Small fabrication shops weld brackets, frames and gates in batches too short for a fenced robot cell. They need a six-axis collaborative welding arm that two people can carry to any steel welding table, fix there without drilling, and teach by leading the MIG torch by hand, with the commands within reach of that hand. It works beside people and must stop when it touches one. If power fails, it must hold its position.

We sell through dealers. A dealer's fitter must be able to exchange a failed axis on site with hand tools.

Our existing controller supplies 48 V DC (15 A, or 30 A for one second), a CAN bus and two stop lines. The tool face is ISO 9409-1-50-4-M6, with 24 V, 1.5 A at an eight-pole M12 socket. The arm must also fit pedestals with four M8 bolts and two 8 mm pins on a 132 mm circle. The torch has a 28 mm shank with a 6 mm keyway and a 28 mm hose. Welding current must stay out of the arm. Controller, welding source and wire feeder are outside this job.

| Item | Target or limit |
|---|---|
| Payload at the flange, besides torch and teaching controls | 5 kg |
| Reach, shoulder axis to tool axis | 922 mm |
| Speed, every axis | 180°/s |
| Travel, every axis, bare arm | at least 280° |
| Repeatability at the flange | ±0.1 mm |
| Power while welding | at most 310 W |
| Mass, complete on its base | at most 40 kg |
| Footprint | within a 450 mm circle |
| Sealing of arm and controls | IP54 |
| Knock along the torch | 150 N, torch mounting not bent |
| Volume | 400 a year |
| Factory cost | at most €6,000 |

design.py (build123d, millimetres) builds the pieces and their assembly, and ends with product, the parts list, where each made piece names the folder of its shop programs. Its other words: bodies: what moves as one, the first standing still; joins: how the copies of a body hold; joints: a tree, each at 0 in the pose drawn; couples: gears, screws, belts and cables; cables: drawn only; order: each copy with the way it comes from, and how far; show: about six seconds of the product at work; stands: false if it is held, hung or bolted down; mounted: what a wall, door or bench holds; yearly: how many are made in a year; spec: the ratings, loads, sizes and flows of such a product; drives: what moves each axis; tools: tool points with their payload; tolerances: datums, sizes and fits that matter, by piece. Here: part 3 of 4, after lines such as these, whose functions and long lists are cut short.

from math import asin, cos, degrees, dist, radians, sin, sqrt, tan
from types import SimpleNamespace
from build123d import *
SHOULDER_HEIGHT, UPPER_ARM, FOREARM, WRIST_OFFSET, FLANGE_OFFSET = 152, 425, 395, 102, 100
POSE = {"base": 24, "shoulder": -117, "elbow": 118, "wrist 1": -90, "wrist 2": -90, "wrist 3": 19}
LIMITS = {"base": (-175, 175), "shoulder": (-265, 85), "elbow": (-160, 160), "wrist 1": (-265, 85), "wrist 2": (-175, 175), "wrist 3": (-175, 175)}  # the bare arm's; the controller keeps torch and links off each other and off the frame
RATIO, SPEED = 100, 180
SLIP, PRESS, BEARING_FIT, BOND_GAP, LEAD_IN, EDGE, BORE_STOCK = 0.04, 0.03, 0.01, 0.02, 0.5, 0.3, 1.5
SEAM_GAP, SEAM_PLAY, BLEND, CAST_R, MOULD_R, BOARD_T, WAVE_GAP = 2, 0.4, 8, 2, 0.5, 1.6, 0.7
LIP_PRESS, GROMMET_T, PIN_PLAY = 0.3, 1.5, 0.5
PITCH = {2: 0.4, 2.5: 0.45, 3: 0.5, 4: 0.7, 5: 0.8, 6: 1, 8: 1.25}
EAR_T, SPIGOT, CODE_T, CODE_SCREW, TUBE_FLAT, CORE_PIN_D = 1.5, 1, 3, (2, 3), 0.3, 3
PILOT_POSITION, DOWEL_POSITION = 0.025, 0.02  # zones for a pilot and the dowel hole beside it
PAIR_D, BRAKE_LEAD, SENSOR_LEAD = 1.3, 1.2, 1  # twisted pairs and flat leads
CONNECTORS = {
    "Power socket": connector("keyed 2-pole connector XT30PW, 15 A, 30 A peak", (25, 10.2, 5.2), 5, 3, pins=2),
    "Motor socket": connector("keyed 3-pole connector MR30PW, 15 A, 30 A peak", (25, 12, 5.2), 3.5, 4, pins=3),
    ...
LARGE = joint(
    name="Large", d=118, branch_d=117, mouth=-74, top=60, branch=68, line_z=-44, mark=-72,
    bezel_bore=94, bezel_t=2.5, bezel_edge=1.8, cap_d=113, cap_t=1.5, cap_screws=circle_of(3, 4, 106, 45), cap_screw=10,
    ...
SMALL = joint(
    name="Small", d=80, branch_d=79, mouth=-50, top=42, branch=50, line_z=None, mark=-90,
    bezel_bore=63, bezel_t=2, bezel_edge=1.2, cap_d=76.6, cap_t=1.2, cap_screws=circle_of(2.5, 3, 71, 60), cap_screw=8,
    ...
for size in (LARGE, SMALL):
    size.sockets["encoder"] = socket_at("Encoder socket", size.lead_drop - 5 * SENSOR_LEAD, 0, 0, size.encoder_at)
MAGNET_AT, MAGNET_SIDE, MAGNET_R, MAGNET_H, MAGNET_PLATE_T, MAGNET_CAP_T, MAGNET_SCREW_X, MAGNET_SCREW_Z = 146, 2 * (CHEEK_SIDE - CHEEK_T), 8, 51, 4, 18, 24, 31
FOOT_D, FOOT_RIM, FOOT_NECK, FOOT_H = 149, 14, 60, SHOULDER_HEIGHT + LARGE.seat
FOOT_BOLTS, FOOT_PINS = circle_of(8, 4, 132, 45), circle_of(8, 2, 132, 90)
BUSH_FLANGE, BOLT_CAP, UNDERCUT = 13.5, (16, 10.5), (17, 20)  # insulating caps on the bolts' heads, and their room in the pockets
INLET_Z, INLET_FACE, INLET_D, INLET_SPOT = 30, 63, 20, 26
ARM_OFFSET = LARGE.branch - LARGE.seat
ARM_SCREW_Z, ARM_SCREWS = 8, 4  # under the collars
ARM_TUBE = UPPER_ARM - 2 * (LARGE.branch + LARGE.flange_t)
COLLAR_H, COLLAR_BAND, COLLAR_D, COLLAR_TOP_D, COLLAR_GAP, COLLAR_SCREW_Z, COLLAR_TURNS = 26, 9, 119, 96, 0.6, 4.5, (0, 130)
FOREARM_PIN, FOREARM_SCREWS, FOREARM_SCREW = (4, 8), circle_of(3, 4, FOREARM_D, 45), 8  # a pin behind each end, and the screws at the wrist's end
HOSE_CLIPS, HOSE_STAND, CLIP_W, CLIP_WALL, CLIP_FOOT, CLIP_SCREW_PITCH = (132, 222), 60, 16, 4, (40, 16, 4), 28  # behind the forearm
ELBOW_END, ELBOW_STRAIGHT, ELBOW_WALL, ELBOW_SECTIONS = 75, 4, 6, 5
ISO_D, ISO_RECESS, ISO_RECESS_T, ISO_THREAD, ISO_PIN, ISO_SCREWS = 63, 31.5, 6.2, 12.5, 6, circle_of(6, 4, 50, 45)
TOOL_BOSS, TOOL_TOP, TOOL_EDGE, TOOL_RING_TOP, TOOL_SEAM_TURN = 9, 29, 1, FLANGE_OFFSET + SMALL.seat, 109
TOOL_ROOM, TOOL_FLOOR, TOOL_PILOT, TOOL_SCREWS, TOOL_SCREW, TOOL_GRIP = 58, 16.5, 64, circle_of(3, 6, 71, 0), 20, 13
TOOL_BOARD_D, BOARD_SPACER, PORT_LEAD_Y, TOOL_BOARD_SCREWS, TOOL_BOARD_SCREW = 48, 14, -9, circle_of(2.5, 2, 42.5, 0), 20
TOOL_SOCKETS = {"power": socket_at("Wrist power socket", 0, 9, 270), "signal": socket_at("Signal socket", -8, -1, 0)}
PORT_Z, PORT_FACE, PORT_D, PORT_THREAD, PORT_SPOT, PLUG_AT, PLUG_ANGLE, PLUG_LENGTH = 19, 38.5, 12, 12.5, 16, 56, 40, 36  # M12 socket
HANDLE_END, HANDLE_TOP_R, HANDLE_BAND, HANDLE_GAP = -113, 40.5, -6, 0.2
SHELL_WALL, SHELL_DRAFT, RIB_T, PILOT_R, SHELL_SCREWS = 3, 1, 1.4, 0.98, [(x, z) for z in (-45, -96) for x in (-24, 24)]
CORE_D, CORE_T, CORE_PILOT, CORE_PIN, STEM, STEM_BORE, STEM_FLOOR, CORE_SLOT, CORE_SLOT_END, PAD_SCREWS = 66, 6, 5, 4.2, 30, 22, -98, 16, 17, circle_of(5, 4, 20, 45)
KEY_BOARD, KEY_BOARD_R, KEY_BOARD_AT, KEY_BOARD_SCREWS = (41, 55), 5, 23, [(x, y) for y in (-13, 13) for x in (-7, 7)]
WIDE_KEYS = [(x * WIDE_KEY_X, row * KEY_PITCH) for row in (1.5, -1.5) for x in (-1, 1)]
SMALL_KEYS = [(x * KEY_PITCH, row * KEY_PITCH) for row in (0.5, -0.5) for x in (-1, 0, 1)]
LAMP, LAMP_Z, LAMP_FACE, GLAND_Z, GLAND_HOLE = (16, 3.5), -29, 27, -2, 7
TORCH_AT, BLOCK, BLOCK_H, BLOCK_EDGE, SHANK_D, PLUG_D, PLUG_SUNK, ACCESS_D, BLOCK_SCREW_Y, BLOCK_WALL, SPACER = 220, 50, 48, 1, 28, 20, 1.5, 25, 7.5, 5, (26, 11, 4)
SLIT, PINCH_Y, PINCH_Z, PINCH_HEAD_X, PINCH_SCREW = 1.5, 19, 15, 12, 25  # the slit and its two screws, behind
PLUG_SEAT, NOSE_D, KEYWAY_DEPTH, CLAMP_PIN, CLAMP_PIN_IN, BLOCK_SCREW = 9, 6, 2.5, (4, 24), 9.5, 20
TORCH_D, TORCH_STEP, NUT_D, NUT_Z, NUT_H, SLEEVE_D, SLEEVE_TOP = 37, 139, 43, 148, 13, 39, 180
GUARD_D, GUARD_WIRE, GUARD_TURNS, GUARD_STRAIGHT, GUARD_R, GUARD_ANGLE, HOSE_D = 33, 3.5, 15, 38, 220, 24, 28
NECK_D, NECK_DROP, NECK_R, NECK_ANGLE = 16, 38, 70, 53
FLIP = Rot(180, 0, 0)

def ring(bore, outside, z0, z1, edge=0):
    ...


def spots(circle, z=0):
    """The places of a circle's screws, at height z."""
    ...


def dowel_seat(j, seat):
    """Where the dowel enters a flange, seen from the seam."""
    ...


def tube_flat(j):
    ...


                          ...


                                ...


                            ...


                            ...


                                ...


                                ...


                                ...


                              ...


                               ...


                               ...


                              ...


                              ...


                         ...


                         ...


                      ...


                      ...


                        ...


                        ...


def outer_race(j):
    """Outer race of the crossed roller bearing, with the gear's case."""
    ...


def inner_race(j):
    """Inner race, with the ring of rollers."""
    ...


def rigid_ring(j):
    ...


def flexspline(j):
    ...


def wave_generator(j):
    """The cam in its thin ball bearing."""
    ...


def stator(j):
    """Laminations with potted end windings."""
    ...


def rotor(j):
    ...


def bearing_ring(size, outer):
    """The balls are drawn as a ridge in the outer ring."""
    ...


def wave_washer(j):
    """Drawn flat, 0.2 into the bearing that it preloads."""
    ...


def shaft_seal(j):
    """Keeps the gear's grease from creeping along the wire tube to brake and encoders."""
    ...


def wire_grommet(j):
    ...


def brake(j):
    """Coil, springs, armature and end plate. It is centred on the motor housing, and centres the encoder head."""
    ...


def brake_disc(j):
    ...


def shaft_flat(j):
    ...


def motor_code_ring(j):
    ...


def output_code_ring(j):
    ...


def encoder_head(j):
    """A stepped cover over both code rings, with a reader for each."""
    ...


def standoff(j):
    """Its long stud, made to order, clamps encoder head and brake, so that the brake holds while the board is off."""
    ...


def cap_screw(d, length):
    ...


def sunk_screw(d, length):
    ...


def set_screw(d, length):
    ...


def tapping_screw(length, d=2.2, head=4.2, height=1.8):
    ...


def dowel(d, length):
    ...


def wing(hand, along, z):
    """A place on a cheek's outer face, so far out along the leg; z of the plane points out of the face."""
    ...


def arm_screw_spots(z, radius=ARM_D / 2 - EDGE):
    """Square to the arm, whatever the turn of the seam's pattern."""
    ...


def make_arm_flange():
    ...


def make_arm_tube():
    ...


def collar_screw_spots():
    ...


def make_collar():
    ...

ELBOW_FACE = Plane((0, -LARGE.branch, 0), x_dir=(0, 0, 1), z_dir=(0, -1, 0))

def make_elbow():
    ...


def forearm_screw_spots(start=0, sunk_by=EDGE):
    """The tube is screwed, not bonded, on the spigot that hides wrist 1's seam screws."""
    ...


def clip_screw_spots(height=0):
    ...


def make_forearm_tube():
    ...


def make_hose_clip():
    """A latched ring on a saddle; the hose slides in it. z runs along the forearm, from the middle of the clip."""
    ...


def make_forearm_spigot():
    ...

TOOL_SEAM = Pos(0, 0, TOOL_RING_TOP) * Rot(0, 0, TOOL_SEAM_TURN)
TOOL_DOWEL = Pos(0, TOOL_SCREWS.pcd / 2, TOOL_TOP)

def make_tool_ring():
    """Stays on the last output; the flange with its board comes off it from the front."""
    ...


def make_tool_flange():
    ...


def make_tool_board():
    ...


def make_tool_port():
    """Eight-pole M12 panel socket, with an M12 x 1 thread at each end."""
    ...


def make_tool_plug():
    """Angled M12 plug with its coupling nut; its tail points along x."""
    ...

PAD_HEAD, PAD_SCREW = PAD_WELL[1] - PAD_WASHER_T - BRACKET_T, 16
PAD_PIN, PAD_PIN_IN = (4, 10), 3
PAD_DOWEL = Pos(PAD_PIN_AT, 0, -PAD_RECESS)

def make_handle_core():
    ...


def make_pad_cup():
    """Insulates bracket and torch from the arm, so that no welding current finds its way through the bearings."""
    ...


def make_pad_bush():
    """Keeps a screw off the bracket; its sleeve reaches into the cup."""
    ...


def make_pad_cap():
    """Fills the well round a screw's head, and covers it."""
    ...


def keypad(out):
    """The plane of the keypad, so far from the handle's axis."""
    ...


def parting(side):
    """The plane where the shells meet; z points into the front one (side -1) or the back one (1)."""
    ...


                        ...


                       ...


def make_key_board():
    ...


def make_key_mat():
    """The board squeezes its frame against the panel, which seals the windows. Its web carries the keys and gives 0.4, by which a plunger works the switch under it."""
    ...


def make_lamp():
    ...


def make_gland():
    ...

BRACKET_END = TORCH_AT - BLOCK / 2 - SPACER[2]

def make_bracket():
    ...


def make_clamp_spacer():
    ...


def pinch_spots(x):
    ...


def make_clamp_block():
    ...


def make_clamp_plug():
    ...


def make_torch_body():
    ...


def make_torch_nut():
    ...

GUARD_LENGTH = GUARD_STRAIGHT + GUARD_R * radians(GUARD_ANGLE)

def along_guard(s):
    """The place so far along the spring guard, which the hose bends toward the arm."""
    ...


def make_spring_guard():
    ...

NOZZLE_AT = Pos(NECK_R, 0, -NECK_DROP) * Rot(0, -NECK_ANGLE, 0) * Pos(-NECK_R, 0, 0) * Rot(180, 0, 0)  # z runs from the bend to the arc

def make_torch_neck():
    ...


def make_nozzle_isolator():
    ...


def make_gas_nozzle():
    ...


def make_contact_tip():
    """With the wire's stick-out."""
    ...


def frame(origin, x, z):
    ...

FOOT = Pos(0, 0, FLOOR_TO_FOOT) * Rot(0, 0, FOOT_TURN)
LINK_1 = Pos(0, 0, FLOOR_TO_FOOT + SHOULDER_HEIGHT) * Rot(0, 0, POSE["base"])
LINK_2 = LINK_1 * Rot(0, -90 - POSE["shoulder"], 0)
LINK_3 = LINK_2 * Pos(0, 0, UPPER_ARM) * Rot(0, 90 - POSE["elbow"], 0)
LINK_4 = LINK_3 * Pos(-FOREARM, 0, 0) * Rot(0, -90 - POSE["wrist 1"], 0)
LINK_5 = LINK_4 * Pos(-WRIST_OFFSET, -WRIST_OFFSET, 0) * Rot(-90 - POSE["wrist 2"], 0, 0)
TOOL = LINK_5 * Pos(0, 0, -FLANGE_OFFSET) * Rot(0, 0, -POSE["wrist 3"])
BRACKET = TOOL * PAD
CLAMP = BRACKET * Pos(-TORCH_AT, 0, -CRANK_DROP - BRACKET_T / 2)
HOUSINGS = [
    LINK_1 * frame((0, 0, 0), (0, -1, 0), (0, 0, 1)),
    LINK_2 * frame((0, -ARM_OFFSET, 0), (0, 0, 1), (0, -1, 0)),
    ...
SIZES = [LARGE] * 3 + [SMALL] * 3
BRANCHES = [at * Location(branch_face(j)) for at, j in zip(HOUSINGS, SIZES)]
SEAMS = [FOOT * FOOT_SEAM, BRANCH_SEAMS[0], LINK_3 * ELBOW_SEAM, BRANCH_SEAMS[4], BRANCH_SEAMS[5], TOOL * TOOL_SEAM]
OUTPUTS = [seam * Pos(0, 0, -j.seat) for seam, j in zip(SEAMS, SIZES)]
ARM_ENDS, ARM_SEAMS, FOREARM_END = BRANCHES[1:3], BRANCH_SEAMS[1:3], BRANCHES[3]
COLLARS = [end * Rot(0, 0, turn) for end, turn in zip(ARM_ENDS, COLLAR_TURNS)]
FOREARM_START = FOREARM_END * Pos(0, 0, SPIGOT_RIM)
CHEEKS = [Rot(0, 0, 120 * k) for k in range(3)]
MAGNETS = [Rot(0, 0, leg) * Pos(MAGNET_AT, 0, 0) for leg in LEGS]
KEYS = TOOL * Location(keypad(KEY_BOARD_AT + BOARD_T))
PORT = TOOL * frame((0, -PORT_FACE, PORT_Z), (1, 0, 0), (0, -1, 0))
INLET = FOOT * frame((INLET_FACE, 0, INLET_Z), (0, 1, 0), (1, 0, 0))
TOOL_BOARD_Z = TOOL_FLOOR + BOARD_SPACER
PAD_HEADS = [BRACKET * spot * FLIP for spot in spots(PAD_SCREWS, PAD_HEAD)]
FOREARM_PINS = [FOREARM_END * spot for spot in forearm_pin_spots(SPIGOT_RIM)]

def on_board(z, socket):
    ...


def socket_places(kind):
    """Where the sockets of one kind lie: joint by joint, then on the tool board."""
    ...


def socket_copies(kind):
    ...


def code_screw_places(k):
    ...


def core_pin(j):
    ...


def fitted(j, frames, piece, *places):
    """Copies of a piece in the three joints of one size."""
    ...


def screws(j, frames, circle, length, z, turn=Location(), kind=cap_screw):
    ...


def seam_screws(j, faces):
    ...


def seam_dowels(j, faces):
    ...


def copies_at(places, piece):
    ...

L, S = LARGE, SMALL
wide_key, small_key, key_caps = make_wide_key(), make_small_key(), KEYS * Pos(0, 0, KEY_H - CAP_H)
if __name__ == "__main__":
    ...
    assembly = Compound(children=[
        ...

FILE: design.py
        *fitted(L, HOUSINGS, make_large_motor_housing()),  # Large motor housing
        *fitted(L, HOUSINGS, core_pin(L), *spots(L.core_pin, L.gear_back - L.plate_t)),  # Large core pin
        *screws(L, HOUSINGS, L.core_screws, L.core_screw, L.web_front, kind=sunk_screw),  # Large core screw
        *screws(L, HOUSINGS, L.gear_screws, L.gear_screw, L.web_back),  # Large gear screw
        HOUSINGS[0] * brake(L),  # Base brake-1
        HOUSINGS[0] * brake_disc(L),  # Base brake disc-1
        *copies_at(HOUSINGS[1:3], brake(L)),  # Large brake
        *copies_at(HOUSINGS[1:3], brake_disc(L)),  # Large brake disc
        *fitted(L, HOUSINGS, motor_code_ring(L)),  # Large motor code ring
        *fitted(L, OUTPUTS, output_code_ring(L)),  # Large output code ring
        *fitted(L, HOUSINGS, encoder_head(L)),  # Large encoder head
        *fitted(L, HOUSINGS, make_large_support_ring()),  # Large support ring
        *fitted(L, HOUSINGS, standoff(L), *spots(L.posts, L.brake_top + EAR_T)),  # Large standoff
        *fitted(L, HOUSINGS, make_large_drive_board(), Pos(0, 0, L.board_z)),  # Large drive board
        *screws(L, HOUSINGS, L.posts, 6, L.board_z + BOARD_T),  # Large board screw
        *fitted(L, HOUSINGS, make_large_gasket(), Pos(0, 0, L.top)),  # Large gasket
        *fitted(L, HOUSINGS, make_large_cap(), Pos(0, 0, L.cap_z)),  # Large cap
        *fitted(L, HOUSINGS, make_large_bezel(), Pos(0, 0, L.cap_z)),  # Large bezel
        *screws(L, HOUSINGS, L.cap_screws, L.cap_screw, L.cap_top, kind=sunk_screw),  # Large cap screw

        *fitted(S, HOUSINGS, make_small_housing()),  # Small housing
        *fitted(S, OUTPUTS, make_small_output_flange()),  # Small output flange
        *fitted(S, OUTPUTS, make_small_wire_tube()),  # Small wire tube
        *fitted(S, OUTPUTS, wire_grommet(S)),  # Small wire grommet
        *fitted(S, OUTPUTS, make_small_seam_ring()),  # Small seam ring
        *seam_screws(S, SEAMS[3:] + [FOREARM_END]),  # Small seam screw
        *seam_dowels(S, SEAMS[3:] + [FOREARM_END]),  # Small dowel
        *fitted(S, HOUSINGS, outer_race(S)),  # Small outer race
        *fitted(S, OUTPUTS, inner_race(S)),  # Small inner race
        *fitted(S, HOUSINGS, rigid_ring(S)),  # Small rigid ring
        *fitted(S, OUTPUTS, flexspline(S)),  # Small flexspline
        *screws(S, OUTPUTS, S.cup_screws, S.cup_screw, S.race_top + S.cup_boss[1]),  # Small cup screw
        *fitted(S, HOUSINGS, wave_generator(S)),  # Small wave generator
        *screws(S, HOUSINGS, S.cam_screws, S.cam_screw, S.cam_z, FLIP),  # Small cam screw
        *fitted(S, HOUSINGS, make_small_rotor_shaft()),  # Small rotor shaft
        *fitted(S, HOUSINGS, shaft_seal(S)),  # Small shaft seal
        *fitted(S, HOUSINGS, rotor(S)),  # Small rotor
        *fitted(S, HOUSINGS, stator(S)),  # Small stator
        *fitted(S, HOUSINGS, bearing_ring(S.front, False), Pos(0, 0, S.front_z)),  # Small front bearing inner
        *fitted(S, HOUSINGS, bearing_ring(S.front, True), Pos(0, 0, S.front_z)),  # Small front bearing outer
        *fitted(S, HOUSINGS, bearing_ring(S.rear, False), Pos(0, 0, S.rear_z)),  # Small rear bearing inner
        *fitted(S, HOUSINGS, bearing_ring(S.rear, True), Pos(0, 0, S.rear_z)),  # Small rear bearing outer
        *fitted(S, HOUSINGS, wave_washer(S), Pos(0, 0, S.rear_z + S.rear[2])),  # Small wave washer
        *fitted(S, HOUSINGS, make_small_bearing_plate()),  # Small bearing plate
        *fitted(S, HOUSINGS, make_small_motor_housing()),  # Small motor housing
        *fitted(S, HOUSINGS, core_pin(S), *spots(S.core_pin, S.gear_back - S.plate_t)),  # Small core pin
        *screws(S, HOUSINGS, S.core_screws, S.core_screw, S.web_front, kind=sunk_screw),  # Small core screw
        *screws(S, HOUSINGS, S.gear_screws, S.gear_screw, S.web_back),  # Small gear screw
        *fitted(S, HOUSINGS, brake(S)),  # Small brake
        *fitted(S, HOUSINGS, brake_disc(S)),  # Small brake disc
        *fitted(S, HOUSINGS, motor_code_ring(S)),  # Small motor code ring
        *fitted(S, OUTPUTS, output_code_ring(S)),  # Small output code ring
        *fitted(S, HOUSINGS, encoder_head(S)),  # Small encoder head
        *fitted(S, HOUSINGS, make_small_support_ring()),  # Small support ring
        *fitted(S, HOUSINGS, standoff(S), *spots(S.posts, S.brake_top + EAR_T)),  # Small standoff
        *fitted(S, HOUSINGS, make_small_drive_board(), Pos(0, 0, S.board_z)),  # Small drive board
        *screws(S, HOUSINGS, S.posts, 6, S.board_z + BOARD_T),  # Small board screw
        *fitted(S, HOUSINGS, make_small_gasket(), Pos(0, 0, S.top)),  # Small gasket
        *fitted(S, HOUSINGS, make_small_cap(), Pos(0, 0, S.cap_z)),  # Small cap
        *fitted(S, HOUSINGS, make_small_bezel(), Pos(0, 0, S.cap_z)),  # Small bezel
        *screws(S, HOUSINGS, S.cap_screws, S.cap_screw, S.cap_top, kind=sunk_screw),  # Small cap screw

        *copies_at([at for k in range(6) for at in code_screw_places(k)], set_screw(*CODE_SCREW)),  # Code ring screw
        *socket_copies("Power socket"),  # Power socket
        *socket_copies("Motor socket"),  # Motor socket
        *socket_copies("Wrist power socket"),  # Wrist power socket
        *socket_copies("Wrist motor socket"),  # Wrist motor socket
        *socket_copies("Signal socket"),  # Signal socket
        *socket_copies("Encoder socket"),  # Encoder socket
        *socket_copies("Brake socket"),  # Brake socket
        *socket_copies("Thermistor socket"),  # Thermistor socket

        *copies_at(ARM_ENDS, make_arm_flange()),  # Arm flange
        ARM_ENDS[0] * Pos(0, 0, L.flange_t) * make_arm_tube(),  # Arm tube-1
        *copies_at([end * spot for end in ARM_ENDS for spot in arm_screw_spots(L.flange_t + ARM_SCREW_Z)], sunk_screw(4, 10)),  # Arm screw
        *copies_at(COLLARS, make_collar()),  # Collar
        *copies_at([at * spot for at in COLLARS for spot in collar_screw_spots()], set_screw(3, 3)),  # Collar screw
        LINK_3 * make_elbow(),  # Elbow-1
        FOREARM_START * make_forearm_tube(),  # Forearm tube-1
        FOREARM_END * make_forearm_spigot(),  # Forearm spigot-1
        *copies_at([at * FLIP for at in FOREARM_PINS], dowel(FOREARM_PIN[0] + SLIP, FOREARM_PIN[1])),  # Forearm pin
        *copies_at([FOREARM_START * spot for spot in forearm_screw_spots()], sunk_screw(FOREARM_SCREWS.d, FOREARM_SCREW)),  # Forearm screw
        *copies_at([FOREARM_START * Pos(0, 0, z) for z in HOSE_CLIPS], make_hose_clip()),  # Hose clip

        *copies_at([FOREARM_START * spot for spot in clip_screw_spots(CLIP_FOOT[2])], cap_screw(3, 8)),  # Clip screw

        TOOL * make_tool_ring(),  # Tool ring-1
        TOOL * make_tool_flange(),  # Tool flange-1
        TOOL * TOOL_DOWEL * Pos(0, 0, -S.dowel[1] / 2) * dowel(*S.dowel),  # Small dowel-5
        *copies_at([TOOL * spot * FLIP for spot in spots(TOOL_SCREWS, TOOL_TOP - TOOL_GRIP)], cap_screw(TOOL_SCREWS.d, TOOL_SCREW)),  # Tool flange screw
        *copies_at([TOOL * spot for spot in spots(TOOL_BOARD_SCREWS, TOOL_FLOOR)], ring(2.7, 5, 0, BOARD_SPACER)),  # Board spacer
        TOOL * Pos(0, 0, TOOL_BOARD_Z) * make_tool_board(),  # Tool board-1
        *copies_at([TOOL * spot for spot in spots(TOOL_BOARD_SCREWS, TOOL_BOARD_Z + BOARD_T)], cap_screw(TOOL_BOARD_SCREWS.d, TOOL_BOARD_SCREW)),  # Tool board screw
        PORT * make_tool_port(),  # Tool socket-1
        PORT * Rot(0, 0, PLUG_ANGLE) * make_tool_plug(),  # Tool plug-1
        TOOL * Pos(0, ISO_SCREWS.pcd / 2, -CORE_PIN) * dowel(ISO_PIN, 10),  # Handle pin-1
        TOOL * make_handle_core(),  # Handle core-1
        *copies_at([TOOL * spot * FLIP for spot in spots(ISO_SCREWS, -CORE_T)], sunk_screw(6, 16)),  # Handle screw
        TOOL * make_front_shell(),  # Front shell-1
        TOOL * make_back_shell(),  # Back shell-1
        *copies_at([TOOL * Location(parting(1)) * Pos(*at, SHELL_WALL) for at in SHELL_SCREWS], tapping_screw(9.5)),  # Shell screw
        TOOL * Location(keypad(KEY_BOARD_AT)) * make_key_board(),  # Key board-1
        *copies_at([KEYS * Pos(*at, -BOARD_T) * FLIP for at in KEY_BOARD_SCREWS], tapping_screw(6.5)),  # Key board screw
        KEYS * make_key_mat(),  # Key mat-1
        *copies_at([key_caps * Pos(*WIDE_KEYS[k]) for k in (0, 2)], wide_key),  # Wide grey key
        key_caps * Pos(*WIDE_KEYS[1]) * wide_key,  # Wide amber key-1
        key_caps * Pos(*WIDE_KEYS[3]) * wide_key,  # Wide red key-1
        *copies_at([key_caps * Pos(*SMALL_KEYS[k]) for k in (0, 1, 3, 4, 5)], small_key),  # Grey key
        key_caps * Pos(*SMALL_KEYS[2]) * small_key,  # Red key-1
        TOOL * frame((0, -LAMP_FACE, LAMP_Z), (1, 0, 0), (0, -1, 0)) * make_lamp(),  # Status lamp-1
        TOOL * frame((HANDLE_TOP_R, 0, GLAND_Z), (0, 1, 0), (1, 0, 0)) * make_gland(),  # Lead grommet-1

        BRACKET * make_bracket(),  # Bracket-1
        BRACKET * make_pad_cup(),  # Pad cup-1
        BRACKET * PAD_DOWEL * Pos(0, 0, -PAD_PIN_IN) * dowel(*PAD_PIN),  # Pad pin-1
        *copies_at(PAD_HEADS, make_pad_bush()),  # Pad bush
        *copies_at(PAD_HEADS, cap_screw(PAD_SCREWS.d, PAD_SCREW)),  # Bracket screw
        *copies_at(PAD_HEADS, make_pad_cap()),  # Pad cap
        CLAMP * frame((BLOCK / 2, 0, 0), (0, 1, 0), (1, 0, 0)) * make_clamp_spacer(),  # Clamp spacer-1
        CLAMP * make_clamp_block(),  # Clamp block-1
        *copies_at([CLAMP * Pos(BLOCK / 2 - BLOCK_WALL, y * BLOCK_SCREW_Y, 0) * Rot(0, -90, 0) for y in (-1, 1)], cap_screw(5, BLOCK_SCREW)),  # Block screw
        CLAMP * Pos(TORCH_AT - BRACKET_END + CLAMP_PIN_IN, 0, 0) * Rot(0, -90, 0) * dowel(*CLAMP_PIN),  # Clamp pin-1
        CLAMP * Pos(0, PLUG_SEAT - BLOCK / 2, 0) * Rot(90, 0, 0) * make_clamp_plug(),  # Clamp plug-1
        *copies_at([CLAMP * spot for spot in pinch_spots(PINCH_HEAD_X)], cap_screw(5, PINCH_SCREW)),  # Pinch screw
        CLAMP * make_torch_body(),  # Torch body-1
        CLAMP * make_torch_nut(),  # Torch nut-1
        CLAMP * make_spring_guard(),  # Torch guard-1
        CLAMP * make_torch_neck(),  # Torch neck-1
        CLAMP * NOZZLE_AT * make_nozzle_isolator(),  # Nozzle isolator-1
        CLAMP * NOZZLE_AT * make_gas_nozzle(),  # Gas nozzle-1
        CLAMP * NOZZLE_AT * make_contact_tip(),  # Contact tip-1
    ])


# ======== The product

AXES = list(POSE)
HOUSING_BODY = ["link 1", "link 2", "link 2", "link 3", "link 4", "link 5"]
OUTPUT_BODY = ["frame", "link 1", "link 3", "link 4", "link 5", "link 6"]
X, Y, Z = Vector(1, 0, 0), Vector(0, 1, 0), Vector(0, 0, 1)
WHITE, ORANGE, BRIGHT, BLACK = "#ececee paint", "#ff5a0a plastic", "aluminium", "black plastic"
CAST, BAR, COVER = "aluminium A356", "aluminium 6061-T6", "PC-ABS V0"


def point(at, *xyz):
    return [round(v, 3) for v in (at * Pos(*xyz)).position]


def way(at, direction):
    return [round(v, 6) for v in ((at * Pos(direction)).position - at.position).normalized()]


def made(name, material, finish, **more):
    return {name: {"folder": name.lower().replace(" ", "_"), "material": material, "finish": finish, **more}}


def bought(name, sold_as, material, finish, grams, **more):
    return {name: {"bought": sold_as, "material": material, "finish": finish, "grams": grams, **more}}


def thread(d, start, end, male=False, pitch=None):
    return {"male": male, "d": d, "pitch": pitch or PITCH[d], "from": list(start), "to": list(end)}


def brake_pieces(name, j, rating, grams):
    sold_as = f"spring-applied hollow brake {j.brake_d} x {j.brake_t}, {rating}"
    return {**bought(f"{name} brake", sold_as, "steel", "zinc steel", grams[0]), **bought(f"{name} brake disc", sold_as, "steel", "blackened steel", grams[1])}


def joint_pieces(j):
    n, pick = j.name, lambda large, small: large if j is LARGE else small
    gear = f"high-torque strain wave reducer size {pick(25, 14)}, {RATIO}:1, with crossed roller bearing and lip seal"
    motor = f"frameless BLDC motor {j.stator[0]} x {j.stack}, 48 V, 3000 rpm, {pick('1.87 Nm 15 A 590 W, with thermistor', '0.22 Nm 1.8 A 69 W')}"
    front = pick("ball bearing 6808-2RS C3 40 x 52 x 7", "ball bearing 6805-2RS C3 25 x 37 x 7")
    gear_threads = [thread(circle.d, at.position, at.position - j.ring_t * Z) for circle in (j.gear_screws, j.core_screws) for at in spots(circle, j.gear_back)]
    code_thread = lambda d, flat, z: [thread(CODE_SCREW[0], (d / 2, 0, z + CODE_T / 2), (flat, 0, z + CODE_T / 2))]
    post_threads = [thread(j.posts.d, (0, 0, 0), (0, 0, -j.stud), male=True), thread(j.posts.d, (0, 0, j.standoff), (0, 0, j.standoff - 5.5))]
    return {
        **made(f"{n} housing", CAST, WHITE), **made(f"{n} output flange", "aluminium 7075-T6", BRIGHT), **made(f"{n} wire tube", "stainless steel 420", "stainless steel"),
        **made(f"{n} seam ring", "rubber NBR", "black rubber"), **made(f"{n} bearing plate", BAR, BRIGHT), **made(f"{n} motor housing", BAR, BRIGHT), **made(f"{n} rotor shaft", "steel C45", "blackened steel"),
        **made(f"{n} support ring", "acetal (POM)", "white plastic"), **made(f"{n} drive board", "FR4", "green"), **made(f"{n} gasket", "foam", "black rubber"),  # closed-cell EPDM
        **made(f"{n} cap", COVER, "#ececee plastic"), **made(f"{n} bezel", COVER, ORANGE),
        **bought(f"{n} shaft seal", f"rotary shaft seal {j.tube[0]} x {j.seal[0]} x {j.seal[1]}", "rubber NBR", "black rubber", 1),
        **bought(f"{n} wire grommet", f"grommet, bore {j.grommet[0]}, for a hole of {j.grommet[1]}", "rubber", "black rubber", 0.5),
        **bought(f"{n} outer race", gear, "bearing steel", "steel", pick(520, 140)), **bought(f"{n} inner race", gear, "bearing steel", "steel", pick(350, 100)),
        **bought(f"{n} rigid ring", gear, "ductile iron", "blackened steel", pick(390, 115), threads=gear_threads), **bought(f"{n} flexspline", gear, "alloy steel", "steel", pick(100, 22)),
        **bought(f"{n} wave generator", gear, "bearing steel", "steel", pick(160, 36)),
        **bought(f"{n} stator", motor, "electrical steel", "copper", pick(660, 118)), **bought(f"{n} rotor", motor, "NdFeB", "nickel", pick(120, 24)),
        **bought(f"{n} front bearing inner", front, "bearing steel", "steel", pick(12, 8)), **bought(f"{n} front bearing outer", front, "bearing steel", "steel", pick(21, 14)),
        **{f"{n} rear bearing {race}": {"bought": pick("BEARING 6805", "BEARING 6803")} for race in ("inner", "outer")},
        **bought(f"{n} wave washer", f"wave spring washer for a {j.rear[1]} bearing seat, {pick(150, 50)} N", "spring steel", "blackened steel", 1, flexible=True),
        **brake_pieces(n, j, pick("2 Nm, 48 V 6 W", "0.4 Nm, 48 V 3 W"), pick((230, 40), (50, 10))),
        **bought(f"{n} motor code ring", f"absolute magnetic code ring {j.code_d}", "steel", "dark grey plastic", pick(36, 13), threads=code_thread(j.code_d, shaft_flat(j), j.code_z)),
        **bought(f"{n} output code ring", f"absolute magnetic code ring {j.code_d - 10}", "steel", "dark grey plastic", pick(24, 6), threads=code_thread(j.code_d - 10, tube_flat(j), j.step_z)),
        **bought(f"{n} encoder head", f"dual absolute magnetic encoder head {j.brake_d}, SSI, 3.3 V 0.2 W", "aluminium", "black anodised aluminium", pick(25, 10)),
        **bought(f"{n} standoff", f"hexagon standoff M{j.posts.d} x {j.standoff}, stud {j.stud}", "brass", "brass", pick(3, 1), threads=post_threads),
        **{f"{n} {name} screw": {"bought": f"ISO4762 M{circle.d}x{length}"} for name, circle, length in (
            ("seam", j.seam_screws, j.seam_screw), ("cup", j.cup_screws, j.cup_screw), ("cam", j.cam_screws, j.cam_screw), ("gear", j.gear_screws, j.gear_screw), ("board", j.posts, 6))},
        f"{n} cap screw": {"bought": f"ISO10642 M{j.cap_screws.d}x{j.cap_screw}", "finish": "stainless steel"},
        f"{n} core screw": {"bought": f"ISO10642 M{j.core_screws.d}x{j.core_screw}"},
        f"{n} dowel": {"bought": f"ISO2338 {j.dowel[0]}x{j.dowel[1]}"}, f"{n} core pin": {"bought": f"ISO2338 {CORE_PIN_D}x{4 * j.plate_t}"},
    }


MAGNET, TORCH, NECK, CATCH = "switchable permanent magnet 180 kg with T handle", "MIG machine torch body 500 A with keyed shank and spring guard", "MIG swan neck 500 A with gas nozzle and tip", "catch lever M6 with red tip"
MAGNET_THREADS = [thread(8, (x, hand * MAGNET_SIDE / 2, MAGNET_SCREW_Z), (x, hand * (MAGNET_SIDE / 2 - 15), MAGNET_SCREW_Z)) for hand in (-1, 1) for x in (-MAGNET_SCREW_X, MAGNET_SCREW_X)]
NECK_THREAD = dict(d=NECK_D, start=(0, 0, -BLOCK_H / 2), end=(0, 0, 16 - BLOCK_H / 2), pitch=1)
KEY_FINISHES = {"Wide grey key": "#b9bcc0", "Wide amber key": "#ff9d00", "Wide red key": "#e61414", "Grey key": "#b9bcc0", "Red key": "#e61414"}

pieces = {
    **made("Deck", "stainless steel 304", "stainless steel"), **made("Cheek", "stainless steel 304", "stainless steel"), **made("Name plate", "acrylic", BLACK),
    **made("Insulator", "phenolic laminate", "#4a4038 plastic"), **made("Foot", CAST, WHITE),
    **bought("Magnet body", MAGNET, "steel", "blackened steel", 2050, threads=MAGNET_THREADS), **bought("Magnet plate", MAGNET, "aluminium", BRIGHT, 50),
    **bought("Magnet cap", MAGNET, "aluminium", "#e01010 paint", 230), **bought("Magnet spindle", MAGNET, "steel", "chrome", 35), **bought("Magnet handle", MAGNET, "PA6", BLACK, 45),
    "Magnet washer": {"bought": "ISO7089 M8", "finish": "stainless steel"}, "Magnet screw": {"bought": "ISO4762 M8x16", "finish": "stainless steel"},
    **bought("Catch lever", CATCH, "stainless steel", "stainless steel", 18, threads=[thread(6, (0, 0, 0), (0, 0, -8), male=True)]), **bought("Catch tip", CATCH, "PVC", "#e01010 plastic", 1),
    **bought("Foot pin", "glass-epoxy dowel 8 x 20", "glass epoxy", "#b8b070 plastic", 2), **bought("Foot bush", "glass-epoxy insulating shoulder washer M8, sleeve 15", "glass epoxy", BLACK, 1),
    "Foot bolt": {"bought": "ISO4762 M8x25", "finish": "blackened steel"}, **bought("Bolt cap", "insulating silicone cap for an M8 socket head", "silicone", "black rubber", 1),
    **bought("Inlet socket", "sealed round panel socket M20, 48 V 30 A with four signal contacts and earth", "brass", "nickel", 45, threads=[thread(INLET_D, (0, 0, 0), (0, 0, -12), True, 1.5)]),
    **joint_pieces(LARGE), **joint_pieces(SMALL),
    **brake_pieces("Base", LARGE, "0.8 Nm, 48 V 6 W", (230, 40)),  # it holds no weight, and with the gear's friction brakes with 107 Nm, less than the 155 Nm that twist the frame on its magnets
    "Code ring screw": {"bought": f"ISO4026 M{CODE_SCREW[0]}x{CODE_SCREW[1]}"},
    **{kind: {"bought": plug.sold_as, "material": "PA6", "finish": "#e8b820 plastic" if plug.size[2] > 5 else "white plastic", "grams": plug.grams} for kind, plug in CONNECTORS.items()},
    **made("Arm flange", BAR, BRIGHT), **made("Arm tube", BAR, WHITE), **made("Collar", BAR, "#9a9da2 anodised aluminium"),
    "Arm screw": {"bought": "ISO10642 M4x10"}, "Collar screw": {"bought": "ISO4026 M3x3"},
    **made("Elbow", CAST, WHITE), **made("Forearm tube", BAR, WHITE), **made("Forearm spigot", BAR, WHITE), **bought("Forearm pin", "grooved pin ISO 8740 4 x 8", "stainless steel", "stainless steel", 1),
    "Forearm screw": {"bought": f"ISO10642 M3x{FOREARM_SCREW}", "finish": "stainless steel"}, "Clip screw": {"bought": "ISO4762 M3x8", "finish": "stainless steel"},
    **bought("Hose clip", f"latched clip for a {HOSE_D} mm hose, with saddle", "PA6", BLACK, 11),
    **made("Tool ring", BAR, BRIGHT), **made("Tool flange", BAR, BRIGHT), **made("Tool board", "FR4", "green"),
    "Tool flange screw": {"bought": f"ISO4762 M3x{TOOL_SCREW}"}, "Tool board screw": {"bought": f"ISO4762 M2.5x{TOOL_BOARD_SCREW}"},
    **bought("Board spacer", f"aluminium spacer 2.7 x 5 x {BOARD_SPACER}", "aluminium", BRIGHT, 0.5),
    **bought("Tool socket", "sealed M12 panel socket 8-pole, 24 V 2 A", "brass", "nickel", 12, threads=[thread(PORT_D, (0, 0, 0), (0, 0, -10), True, 1), thread(PORT_D, (0, 0, 3), (0, 0, 10), True, 1)]),
    **bought("Tool plug", "M12 angled plug 8-pole, moulded on its lead", "TPU", BLACK, 16, threads=[thread(PORT_D, (0, 0, 3.5), (0, 0, 10), pitch=1)]),
    **made("Handle core", BAR, BRIGHT), **made("Front shell", COVER, "#111113 plastic"), **made("Back shell", COVER, "#111113 plastic"), **made("Key board", "FR4", "green"),
    "Handle pin": {"bought": "ISO2338 6x10"}, "Handle screw": {"bought": "ISO10642 M6x16"}, "Key board screw": {"bought": "TAPPING 2.2x6.5"}, "Shell screw": {"bought": "TAPPING 2.2x9.5", "finish": "blackened steel"},
    **made("Key mat", "rubber NBR", "black rubber"),
    **{name: {"folder": "wide_key" if name.startswith("Wide") else "small_key", "material": "PC", "finish": f"{colour} plastic"} for name, colour in KEY_FINISHES.items()},
    **bought("Status lamp", "blue LED bar lamp 3 V 10 mA", "PC", "#1e9bff plastic", 1), **bought("Lead grommet", "strain relief grommet for a 5 mm lead", "rubber", "black rubber", 1),
    **made("Bracket", "aluminium 5052-H32", BRIGHT), **made("Clamp spacer", "aluminium 5052-H32", BRIGHT), **made("Clamp block", BAR, BRIGHT), **made("Clamp plug", "brass C360", "brass"),
    **made("Pad cup", "phenolic laminate", "#4a4038 plastic"), **bought("Pad pin", "glass-epoxy dowel 4 x 10", "glass epoxy", "#b8b070 plastic", 0.3),
    **bought("Pad bush", "glass-epoxy insulating shoulder washer M5, sleeve 4", "glass epoxy", BLACK, 0.3), **bought("Pad cap", "insulating silicone cap for an M5 socket head", "silicone", "black rubber", 0.4),
    "Bracket screw": {"bought": f"ISO4762 M5x{PAD_SCREW}"}, "Block screw": {"bought": f"ISO4762 M5x{BLOCK_SCREW}"}, "Pinch screw": {"bought": f"ISO4762 M5x{PINCH_SCREW}"},
    "Clamp pin": {"bought": f"ISO2338 {CLAMP_PIN[0]}x{CLAMP_PIN[1]}"},
    **bought("Torch body", TORCH, "PA6-GF30", BLACK, 420, threads=[thread(**NECK_THREAD)]), **bought("Torch nut", TORCH, "PA6-GF30", "#2a2a2c plastic", 10),
    **bought("Torch guard", TORCH, "spring steel", "blackened steel", 130),
    **bought("Torch neck", NECK, "brass", "brass", 230, threads=[thread(**NECK_THREAD, male=True)]), **bought("Nozzle isolator", NECK, "ceramic", BLACK, 4),
    **bought("Gas nozzle", NECK, "copper", "copper", 90), **bought("Contact tip", NECK, "copper", "copper", 12),
}


def numbered(name, count, group=0):
    return [f"{name}-{group * count + i + 1}" for i in range(count)]


def of(k, *names):
    """The copies of these pieces in joint k."""
    return [f"{SIZES[k].name} {name}-{k % 3 + 1}" for name in names]


def set_of(k, name, circle):
    return numbered(f"{SIZES[k].name} {name}", circle.count, k % 3)


def seam_set(k):
    return set_of(k, "seam screw", SIZES[k].seam_screws)


def brake_of(k):
    """Its fixed and its turning part."""
    return [f"{('Base', 'Large', 'Large')[k] if k < 3 else 'Small'} {name}-{(1, 1, 2, 1, 2, 3)[k]}" for name in ("brake", "brake disc")]


def code_screws(k):
    """The motor ring's and the output ring's."""
    return numbered("Code ring screw", 2, k)


def sockets(k):
    """Those on joint k's board; 6 is the tool board."""
    return [f"{kind}-{i + 1}" for kind in CONNECTORS for i, (board, _) in enumerate(socket_places(kind)) if board == k]


KEY_COPIES = [*numbered("Wide grey key", 2), "Wide amber key-1", "Wide red key-1", *numbered("Grey key", 5), "Red key-1"]
ARM_SEAM_SCREWS = [numbered("Large seam screw", LARGE.seam_screws.count, group) for group in (3, 4)]
FOREARM_SEAM_SCREWS = numbered("Small seam screw", SMALL.seam_screws.count, 3)
TOOL_FLANGE_SCREWS = numbered("Tool flange screw", TOOL_SCREWS.count)

bodies = {
    "frame": ["Deck-1"], "link 1": [],
    "link 2": [*numbered("Arm flange", 2), "Arm tube-1", *numbered("Arm screw", 2 * ARM_SCREWS), *numbered("Collar", 2), *numbered("Collar screw", 4), *ARM_SEAM_SCREWS[0], *ARM_SEAM_SCREWS[1], "Large dowel-4", "Large dowel-5"],
    "link 3": ["Elbow-1", "Forearm tube-1", "Forearm spigot-1", *numbered("Forearm pin", 2), *FOREARM_SEAM_SCREWS, "Small dowel-4",
               *numbered("Forearm screw", FOREARM_SCREWS.count), *numbered("Hose clip", 2), *numbered("Clip screw", 4)],
    "link 4": [], "link 5": [],
    "link 6": [*(f"{name}-1" for name in ("Tool ring", "Tool flange", "Tool board", "Tool socket", "Tool plug", "Handle pin", "Handle core", "Front shell", "Back shell", "Key board", "Key mat", "Status lamp", "Lead grommet", "Bracket",
                                         "Pad cup", "Pad pin", "Clamp spacer", "Clamp block", "Clamp pin", "Clamp plug", "Torch body", "Torch nut", "Torch guard", "Torch neck", "Nozzle isolator", "Gas nozzle", "Contact tip")),
               *sockets(6), "Small dowel-5", *TOOL_FLANGE_SCREWS, *KEY_COPIES, *[copy for name in ("Board spacer", "Tool board screw", "Block screw", "Pinch screw") for copy in numbered(name, 2)],
               *[copy for name in ("Handle screw", "Key board screw", "Shell screw", "Bracket screw", "Pad bush", "Pad cap") for copy in numbered(name, 4)]],
    **{f"magnet switch {i}": [f"Magnet spindle-{i}", f"Magnet handle-{i}"] for i in (1, 2, 3)},
}
joins = [  # metal on metal is glued with retaining compound; screws in metal have thread locker, those through the caps a nylon patch
    *[[cheek, "Deck-1", "weld"] for cheek in numbered("Cheek", 3)],  # TIG fillets from below, in a jig with blocks in place of the magnets
    ["Name plate-1", "Cheek-1", "glue"],
    *[[flange, "Arm tube-1", "glue"] for flange in numbered("Arm flange", 2)],
    ["Forearm tube-1", "Elbow-1", "glue"], ["Forearm pin-1", "Forearm spigot-1", "press"], ["Forearm pin-2", "Elbow-1", "press"],
    *[[socket, "Tool board-1", "solder"] for socket in sockets(6)], *[[name, "Key mat-1", "glue"] for name in KEY_COPIES],
    ["Status lamp-1", "Front shell-1", "glue"], ["Clamp plug-1", "Clamp block-1", "press"], ["Torch body-1", "Clamp block-1", "clamp"],
    *[[f"{cap}-{i}", f"{screw}-{i}", "press"] for cap, screw in (("Bolt cap", "Foot bolt"), ("Pad cap", "Bracket screw")) for i in (1, 2, 3, 4)],
]
joints, couples, drives = [], [], []
TURNS_ABOUT = [(LINK_1, Z), (LINK_2, -Y), (LINK_3, -Y), (LINK_4, -Y), (LINK_5, -X), (TOOL, -Z)]

for k, (axis, j) in enumerate(zip(AXES, SIZES)):
    bodies[HOUSING_BODY[k]] += [
        *of(k, "housing", "outer race", "rigid ring", "stator", "front bearing outer", "rear bearing outer", "wave washer", "bearing plate", "motor housing", "core pin", "encoder head", "support ring", "drive board", "gasket", "cap", "bezel"),
        brake_of(k)[0], *set_of(k, "core screw", j.core_screws), *set_of(k, "gear screw", j.gear_screws), *set_of(k, "standoff", j.posts), *set_of(k, "board screw", j.posts), *set_of(k, "cap screw", j.cap_screws), *sockets(k)]
    bodies[OUTPUT_BODY[k]] += [*of(k, "output flange", "wire tube", "wire grommet", "seam ring", "dowel", "inner race", "flexspline", "output code ring"), code_screws(k)[1], *seam_set(k), *set_of(k, "cup screw", j.cup_screws)]
    bodies[f"{axis} rotor"] = [*of(k, "rotor shaft", "shaft seal", "rotor", "wave generator", "front bearing inner", "rear bearing inner", "motor code ring"), brake_of(k)[1], code_screws(k)[0],
                               *set_of(k, "cam screw", j.cam_screws)]
    joins += [[*of(k, a, b), how] for a, b, how in (
        ("wire tube", "output flange", "glue"), ("seam ring", "output flange", "glue"), ("rotor", "rotor shaft", "glue"), ("stator", "motor housing", "glue"),
        ("front bearing inner", "rotor shaft", "press"), ("rear bearing inner", "rotor shaft", "press"), ("front bearing outer", "bearing plate", "glue"), ("shaft seal", "rotor shaft", "press"))]
    joins += [[socket, *of(k, "drive board"), "solder"] for socket in sockets(k)]
    line = {"type": "hinge", "at": point(HOUSINGS[k], 0, 0, j.seat), "axis": way(*TURNS_ABOUT[k])}
    joints += [{"name": axis, "on": f"link {k}" if k else "frame", "moves": f"link {k + 1}", **line, "range": [limit - POSE[axis] for limit in LIMITS[axis]]},
               {"name": f"{axis} rotor", "on": HOUSING_BODY[k], "moves": f"{axis} rotor", **line}]
    couples.append({"follows": f"{axis} rotor", "drive": axis, "ratio": RATIO if k < 2 else -RATIO, "between": of(k, "wave generator", "flexspline"), "unit": True})
    drives.append({"joint": axis, "by": of(k, "stator", "rotor"), "rated": j.rated, "peak": j.peak, "speed": SPEED, "brake": True})

joints += [{"name": f"magnet switch {i + 1}", "type": "hinge", "on": "frame", "moves": f"magnet switch {i + 1}", "at": point(at, 0, 0, MAGNET_H), "axis": [0, 0, 1], "range": [0, 180],
            "holds_by": [f"Magnet spindle-{i + 1}", f"Magnet body-{i + 1}"]} for i, at in enumerate(MAGNETS)]  # on at 0, off at 180; stops and detent lie inside the unit


def put(names, at=None, direction=Z, travel=40, **more):
    return {"put": [names] if isinstance(names, str) else names, **({} if at is None else {"from": way(at, direction), "travel": travel}), **more}


def group(name, *steps):
    return {"group": name, "steps": list(steps)}


def joint_steps(k):
    """A joint is built and run in on the bench, and goes on the arm whole: its seam screws are driven through its ways, from under the cap. It comes off the same way.
    Gear, motor, brake and encoders are one cartridge, which a pin clocks in the housing; set screws, not glue, hold the code rings, so that brake and motor come off."""
    j, at, axis = SIZES[k], HOUSINGS[k], AXES[k]
    long = j.top - j.seat + 10
    back = lambda names, travel=long: put(names, at, Z, travel)
    front = lambda names: put(names, at, -Z, long)
    motor_ring, output_ring = (put(name, place, Z, j.code_d / 2) for name, place in zip(code_screws(k), code_screw_places(k)))
    return [
        group(f"{axis} joint",
              put(of(k, "output flange")), front(of(k, "wire grommet")), back(of(k, "wire tube")), back(of(k, "seam ring")),
              back(of(k, "outer race", "inner race", "rigid ring", "flexspline")), back(set_of(k, "cup screw", j.cup_screws)), back(of(k, "core pin")),
              group(f"{axis} stator", put(of(k, "motor housing")), front(of(k, "stator")), front(of(k, "wave washer"))),
              group(f"{axis} motor", put(of(k, "rotor shaft")), front(of(k, "shaft seal")), back(of(k, "rotor")), back(of(k, "rear bearing inner", "rear bearing outer")), front(of(k, "front bearing inner", "front bearing outer")),
                    front(of(k, "bearing plate")), front(of(k, "wave generator")), front(set_of(k, "cam screw", j.cam_screws)), back(f"@{axis} stator")),
              back(f"@{axis} motor"), back(set_of(k, "core screw", j.core_screws)),
              back(brake_of(k)), back(of(k, "motor code ring")), motor_ring, back(of(k, "output code ring")), output_ring,
              back(of(k, "encoder head")), back(of(k, "support ring")), back(set_of(k, "standoff", j.posts)),
              back(of(k, "housing")), back(set_of(k, "gear screw", j.gear_screws)),
              group(f"{axis} drive", put(of(k, "drive board")), back(sockets(k), 20)), back(f"@{axis} drive"), back(set_of(k, "board screw", j.posts), 30)),
        back(of(k, "dowel"), 20), back(f"@{axis} joint", 30), back(seam_set(k)),
    ]


def cap_steps(k):
    return [put(names, HOUSINGS[k], Z, 20) for names in (of(k, "gasket"), of(k, "cap"), of(k, "bezel"), set_of(k, "cap screw", SIZES[k].cap_screws))]


WORLD = Location()
WINGS = [at * wing(hand, MAGNET_AT, MAGNET_SCREW_Z) for at in CHEEKS for hand in (-1, 1)]
ARM_SCREW_PLACES = [end * spot for end in ARM_ENDS for spot in arm_screw_spots(0)]
COLLAR_ASIDE = [{f"Collar-{i + 1}": [round((ARM_TUBE - 2 * COLLAR_H) * v, 3) for v in way(end, Z)]} for i, end in enumerate(ARM_ENDS)]  # slid along the tube, off the screws
FOOT_POCKETS = [FOOT * spot for spot in spots(FOOT_BOLTS)]
order = [
    put("Deck-1"), *[put(f"Cheek-{i + 1}", at, -Y) for i, at in enumerate(CHEEKS)], put("Name plate-1", WORLD, -Y),
    *[put([f"Magnet {name}-{i + 1}" for name in ("body", "plate", "cap", "spindle", "handle")], at, X, 90) for i, at in enumerate(MAGNETS)],
    *[put(numbered(name, 2, i), at, Z, 25) for i, at in enumerate(WINGS) for name in ("Magnet washer", "Magnet screw")],
    put(numbered("Foot pin", 2), WORLD), put("Insulator-1", WORLD, Z, 100),
    group("foot", put("Foot-1"), put("Inlet socket-1", INLET)), put("@foot", WORLD, Z, 100), put(numbered("Foot bush", 4), WORLD, Z, 70), put(numbered("Foot bolt", 4), WORLD, Z, 100),
    *[put(f"Bolt cap-{i + 1}", path=[[0, 0, FOOT_BOLTS.d + 1.2], [round(BOLT_CAP[0] * v, 3) for v in way(at, X)], [0, 0, FOOT_H]]) for i, at in enumerate(FOOT_POCKETS)],
    put(["Catch lever-1", "Catch tip-1"], WORLD, Z, 90),
    *joint_steps(0), *joint_steps(1),
    group("upper arm", put("Arm tube-1"), *[put(f"{name}-{i + 1}", end, -Z) for i, end in enumerate(ARM_ENDS) for name in ("Collar", "Arm flange")],
          *[put(f"Arm screw-{i + 1}", at, Z, 15, aside=COLLAR_ASIDE[i // ARM_SCREWS]) for i, at in enumerate(ARM_SCREW_PLACES)]),
    put("Large dowel-4", ARM_ENDS[0]), put("@upper arm", ARM_ENDS[0]), put(ARM_SEAM_SCREWS[0], ARM_ENDS[0], Z, 30, aside=COLLAR_ASIDE[0]),
    group("forearm",
          put("Tool ring-1"), *joint_steps(5), *joint_steps(4), *joint_steps(3),
          put("Small dowel-4", FOREARM_END), put("Forearm spigot-1", FOREARM_END), put(FOREARM_SEAM_SCREWS, FOREARM_END, Z, 60),
          group("forearm tube", put("Elbow-1"), put("Forearm tube-1", FOREARM_END, -Z), put("Forearm pin-2", FOREARM_PINS[1], Z, 15)),
          put("@forearm tube", FOREARM_END), put("Forearm pin-1", FOREARM_PINS[0], Z, 15),
          *[put(f"Forearm screw-{i + 1}", FOREARM_START * spot, Z, 15) for i, spot in enumerate(forearm_screw_spots())],
          put(numbered("Hose clip", 2), FOREARM_START, X), put(numbered("Clip screw", 4), FOREARM_START, X),
          *joint_steps(2), put("Large dowel-5", ARM_ENDS[1])),
    put("@forearm", ARM_ENDS[0], Z, 60), put(ARM_SEAM_SCREWS[1], ARM_ENDS[1], Z, 30, aside=COLLAR_ASIDE[1]),
    *[put(f"Collar screw-{i + 1}", at, Z, 6) for i, at in enumerate(collar * spot for collar in COLLARS for spot in collar_screw_spots())],
    *[step for k in range(6) for step in cap_steps(k)],
    group("tool board", put("Tool board-1"), put(sockets(6), TOOL)),
    group("flange", put("Tool flange-1"), put("Tool socket-1", PORT), put("Small dowel-5", TOOL), put(numbered("Board spacer", 2), TOOL), put("@tool board", TOOL), put(numbered("Tool board screw", 2), TOOL)),
    put("@flange", TOOL, -Z), put(TOOL_FLANGE_SCREWS, TOOL, -Z),
    group("core", put("Handle core-1"), put("Handle pin-1", TOOL)), put("@core", TOOL, -Z), put(numbered("Handle screw", 4), TOOL, -Z, 130),
    group("keys", put("Key mat-1"), put(KEY_COPIES, KEYS)),
    group("front", put("Front shell-1"), put("@keys", KEYS, -Z), put("Key board-1", KEYS, -Z), put(numbered("Key board screw", 4), KEYS, -Z), put("Status lamp-1", KEYS), put("Lead grommet-1", TOOL, Y)),
    put("@front", TOOL, -Y, 50), put("Back shell-1", TOOL, Y, 50), put(numbered("Shell screw", 4), TOOL, Y), put("Tool plug-1", PORT),
    group("bracket", put("Bracket-1"), put("Pad pin-1", TOOL), put("Pad cup-1", TOOL), put(numbered("Pad bush", 4), TOOL, -Z), put("Clamp pin-1", CLAMP, -X), put("Clamp spacer-1", CLAMP, -X),
          put("Clamp block-1", CLAMP, -X), put(numbered("Block screw", 2), CLAMP, -X, 70), put("Clamp plug-1", CLAMP, -Y)),
    put("@bracket", TOOL, -Z), put(numbered("Bracket screw", 4), TOOL, -Z), put(numbered("Pad cap", 4), TOOL, -Z),
    put(["Torch body-1", "Torch nut-1", "Torch guard-1"], CLAMP, Z, 60), put(numbered("Pinch screw", 2), CLAMP, X),
    put(["Torch neck-1", "Nozzle isolator-1", "Gas nozzle-1", "Contact tip-1"], CLAMP, -Z),
]


def via(body, at, xyz, direction):
    return [body, point(at, *xyz), way(at, direction)]


def backward(run):
    return [[body, place, [-v for v in direction]] for body, place, direction in reversed(run)]


WIRES = [("black", "power", -1), ("red", "power", 1), ("white", "signal", -1), ("yellow", "signal", 1)]  # colour, plug, and side of it
FACES = [FOOT * Pos(0, 0, FOOT_H), BRANCHES[0], LINK_3 * Location(ELBOW_FACE), BRANCHES[4], BRANCHES[5], TOOL * Pos(0, 0, TOOL_RING_TOP)]


def strand(gauge, i):
    """One of the harness's four wires: its diameter, its place in their row, and its bend radius."""
    row = [gauge.power, gauge.power, PAIR_D, PAIR_D]
    return SimpleNamespace(d=row[i], y=sum(row[:i]) + (row[i] - sum(row)) / 2, bend=3 * row[i], colour=WIRES[i][0], plug=WIRES[i][1], side=WIRES[i][2])


def wire_end(z, socket, pitches=0):
    """Where a wire leaves a plug; x points along the wire."""
    plug = CONNECTORS[socket.kind]
    return on_board(z, socket) * Pos(0, pitches * plug.pitch, plug.size[2] / 2)


def into_plug(k, end, x, y, bend):
    """A wire that rises at x, y in joint k, and bends over into a plug on top of the board."""
    body, at, corner = HOUSING_BODY[k], HOUSINGS[k], Vector(x, y, end.position.Z)
    toward = (end.position - corner).normalized()
    return [via(body, at, corner - bend * Z, Z), via(body, at, corner + bend * toward, toward), via(body, at * end, (0, 0, 0), -X)]


def up_the_shaft(k, wire):
    """From joint k's seam through its wire tube, where the row twists as the joint turns, to a socket beside the hole of its board."""
    j, at = SIZES[k], HOUSINGS[k]
    end = wire_end(j.board_z, j.sockets[f"shaft {wire.plug}"], wire.side / 2)
    twist = ((at.inverse() * FACES[k]).orientation.Z + 360) % 360 - 180
    return [via(OUTPUT_BODY[k], FACES[k], (0, -wire.y, -j.pilot_t - GROMMET_T), Z), via(OUTPUT_BODY[k], FACES[k], (0, -wire.y, GROMMET_T), Z),
            via(HOUSING_BODY[k], at * Rot(0, 0, twist / 2), (0, wire.y, (j.seat + j.tube_top) / 2), Z), *into_plug(k, end, 0, wire.y, wire.bend)]


def down_the_branch(k, wire):
    """From a socket at the edge of joint k's board, past the motor, into the branch."""
    j, body, at = SIZES[k], HOUSING_BODY[k], HOUSINGS[k]
    end, over_web = wire_end(j.board_z, j.sockets[f"branch {wire.plug}"], wire.side / 2), 2
    y = min(end.position.Y, j.drop_y + wire.side * wire.d / 2)
    return [*backward(into_plug(k, end, j.drop_x, y, wire.bend)), via(body, at, (j.drop_x, wire.y, over_web + wire.bend), -Z), via(body, at, (j.drop_x + wire.bend, wire.y, over_web), X)]

def harness(i):
    """The seven runs of one wire, from the inlet to the tool board."""
    heavy, light = strand(LARGE, i), strand(SMALL, i)
    tool = TOOL * wire_end(TOOL_BOARD_Z, TOOL_SOCKETS[light.plug], light.side / 2)
    runs = [
        (heavy, [via("frame", INLET, (-heavy.y, 0, -12), -Z), *up_the_shaft(0, heavy)]),
        (heavy, [*down_the_branch(0, heavy), *up_the_shaft(1, heavy)]),
        (heavy, [*down_the_branch(1, heavy), via("link 2", LINK_2, (0, heavy.y - ARM_OFFSET, UPPER_ARM / 2), Z), *backward(down_the_branch(2, heavy))]),
        (light, [*backward(up_the_shaft(2, light)), via("link 3", LINK_3, (-ELBOW_END, 0, -light.y), -X), *backward(down_the_branch(3, light))]),
        (light, [*backward(up_the_shaft(3, light)), *backward(down_the_branch(4, light))]),
        (light, [*backward(up_the_shaft(4, light)), *backward(down_the_branch(5, light))]),
        (light, [*backward(up_the_shaft(5, light)), via("link 6", tool, (0, 0, 0), -X)]),
    ]
    return [{"d": wire.d, "finish": f"{wire.colour} plastic", "through": run} for wire, run in runs]


def joint_leads(k):
    """The leads of motor, thermistor, brake and encoders rise past the board's flats, and bend over into their plugs on top of it."""
    j, body, at = SIZES[k], HOUSING_BODY[k], HOUSINGS[k]

    def lead(d, colour, start, socket, pitches=0):
        end = wire_end(j.board_z, socket, pitches)
        beside = (end * Pos(j.lead_drop - end.position.dot(Plane(end).x_dir), 0)).position
        return {"d": d, "finish": f"{colour} plastic", "through": [*start, *into_plug(k, end, beside.X, beside.Y, 3 * d)]}

    def from_winding(x, y):
        return [via(body, at, (x, y - j.lead_r, z), Z) for z in (j.stack_top + j.winding, j.brake_z)]

    d, own_plugs, coil_x = j.motor_lead, "brake" in j.sockets, j.brake_d / 5
    coil = via(body, at, (coil_x, -sqrt(j.brake_d ** 2 / 4 - coil_x ** 2), j.brake_z + 2), -Y)
    head = via(body, at * Rot(0, 0, j.encoder_at), (j.brake_d / 2 - 0.5, 0, j.brake_top + 3), X)
    return [
        *[lead(d, "blue", from_winding(0.55 * d * phase, (0.9 * abs(phase) - 0.6) * d), j.sockets["motor"], phase if own_plugs else phase - 1.5) for phase in (-1, 0, 1)],
        *([lead(SENSOR_LEAD, "white", from_winding(0, j.lead_hole / 2 - SENSOR_LEAD), j.sockets["thermistor"]), lead(BRAKE_LEAD, "yellow", [coil], j.sockets["brake"])] if own_plugs
          else [lead(BRAKE_LEAD, "yellow", [coil], j.sockets["motor"], 2)]),
        lead(SENSOR_LEAD, "grey", [head], j.sockets["encoder"]),
    ]


PLUG = PORT * Rot(0, 0, PLUG_ANGLE)

# Rails. The controller, a cabinet of its own, feeds the inlet socket; welding, the arm draws 260 W on average and 310 W at its peak.
# - 48 V, limited and fused in the controller at 15 A, 30 A for a second, within which it plans the moves: red and black run from the inlet through each wire tube and across each drive board to the tool board,
#   in 1.5 mm2 on XT30 plugs as far as the elbow, then in 0.5 mm2 on 11 A plugs for the wrists' 3 x 3.2 A and the tool's 0.8 A. The white pair beside them is the CAN bus; every node has a crystal.
# - Stop: the yellow pair carries two more 48 V lines, each from its own contact of the controller's safety relay. TORQUE (0.1 A) is the only source of the gate drivers' 12 V, and BRAKE (0.6 A) of the brake coils.
#   The stop button ramps the drives down; then the relay opens both lines, which shuts the bridges and closes the brakes, whatever the controllers do and whatever the motors feed into the 48 V.
# - Braking energy goes back to the controller's chopper. If that is cut off, each large board dumps 140 W in a resistor from 56 V, and every board has a suppressor diode.
# - On each drive board: 3.3 V, 0.2 A from the 48 V for controller, bus, current amplifiers and encoders, and 12 V, 0.03 A from the TORQUE line.
# - Motor: three half bridges on the joint's board, each with shunt and amplifier, 20 A peak in the large joints and 3.2 A in the small; three blue leads to the motor socket.
#   Each board has a thermistor at its bridges, and the large motors one in the winding, on the white lead.
# - Brake: a low-side switch on the same board, from the BRAKE line; yellow lead to the brake socket, in the wrists to two poles of the motor socket.
# - Encoders: both readers of the encoder head are absolute, 3.3 V; grey flat lead to the encoder socket.
# - 24 V, 1.5 A, fused on the tool board, with RS485, through the M12 socket and the looped lead to the key board, which reads the ten keys and lights the lamp. A TVS array guards the pair at each end.
# - Welding current, wire, gas and water stay in the hose, outside the arm, and insulation under the foot and over the bracket keeps that current out of it.
#   The hose slides in two clips on the forearm; its arches ride with the links, and it ends at the table
cables = [
    *[run for i in range(len(WIRES)) for run in harness(i)],
    *[lead for k in range(6) for lead in joint_leads(k)],
    {"d": 3, "finish": "grey plastic", "through": [via("link 6", PORT, (0, 0, -10), -Z), via("link 6", TOOL, (0, -20, PORT_Z), Y), via("link 6", TOOL, (0, PORT_LEAD_Y, TOOL_BOARD_Z), Z)]},
    {"d": 5, "finish": "black rubber", "through": [
        via("link 6", PLUG, (PLUG_LENGTH, 0, PLUG_AT - PORT_FACE), X), via("link 6", TOOL, (62, -46, 55), (1, 0.4, 0)), via("link 6", TOOL, (91, -24, 28), (0, 0.6, -1)),
        via("link 6", TOOL, (HANDLE_TOP_R + 12, 0, GLAND_Z), -X), via("link 6", TOOL, (HANDLE_TOP_R - 5, 0, GLAND_Z), -X)]},
    *[{"d": 2, "finish": f"{colour} plastic", "through": [
        via("link 6", TOOL, (HANDLE_TOP_R - 5, y, GLAND_Z), -X), via("link 6", TOOL, (19, y, -16), -Z), via("link 6", TOOL, (18, y - 3, -36), -Z), via("link 6", TOOL, (14, -KEY_BOARD_AT, y - 56), -Y)]}
      for colour, y in (("red", -1.1), ("white", 1.1))],
    *[{"d": 1, "finish": f"{colour} plastic", "through": [
        via("link 6", TOOL, (x, 6 - LAMP_FACE, LAMP_Z), Y), via("link 6", TOOL, (x, -15.5, -35), -Z), via("link 6", TOOL, (x, -15.5, -41), -Z), via("link 6", TOOL, (x, -KEY_BOARD_AT, -47), -Y)]}
      for colour, x in (("red", -7.5), ("black", -6.4))],
    {"d": HOSE_D, "finish": "#2b2b2d rubber", "through": [
        via("link 6", CLAMP, (0, 0, NUT_Z), Z), *[via("link 6", CLAMP * along_guard(s), (0, 0, 0), Z) for s in (GUARD_STRAIGHT, GUARD_LENGTH)],
        via("link 4", LINK_4, (-141, -28, 133), (1, 0.45, 0)), via("link 3", LINK_3, (-330, 56, 56), (1, 0.15, -1)),
        *[via("link 3", FOREARM_START, (HOSE_STAND, 0, z + side * 1.5 * CLIP_W), Z) for z, side in zip(HOSE_CLIPS, (-1, 1))], via("link 3", LINK_3, (10, 66, 14), (1, 0, 0.15)),
        via("link 2", LINK_2, (145, -60, 478), (0.25, -1.2, -1)), via("link 2", LINK_2, (124, -105, 307), (-0.22, 0, -1)), via("link 2", LINK_2, (114, -105, 170), (0.12, 0.1, -1)),
        via("frame", WORLD, (226, 40, 105), (0.22, 0, -1)), via("frame", WORLD, (242, 30, 2), (0.05, 0, -1))]},
]


def dowelled(*seams):
    """Holds a pilot and the dowel hole beside it close, so that both go in together. seams: the dowel's place on its face, and a point on the pilot; the first gives the datums."""
    holes, pilots = [point(at, 0, 0, -1) for at, _ in seams], [pilot for _, pilot in seams]
    face = point(Rot(0, 0, 10) * seams[0][0], 0, 0, 0)
    return {"datums": [face, pilots[0], holes[0]], "features": [*({"at": at, "position": PILOT_POSITION} for at in pilots), *({"at": at, "position": DOWEL_POSITION} for at in holes)]}


tolerances = {
    "Small output flange": dowelled((dowel_seat(SMALL, SMALL.seat), [(SMALL.pilot - SLIP) / 2, 0, SMALL.seat - 1])),
    "Tool ring": dowelled((TOOL_DOWEL * FLIP, [TOOL_PILOT / 2, 0, TOOL_TOP + 1]), (TOOL_SEAM * Pos(SMALL.seam_screws.pcd / 2, 0), [SMALL.pilot / 2, 0, TOOL_RING_TOP - 1])),
    "Tool flange": dowelled((TOOL_DOWEL, [(TOOL_PILOT - SLIP) / 2, 0, TOOL_TOP + 1])),
}
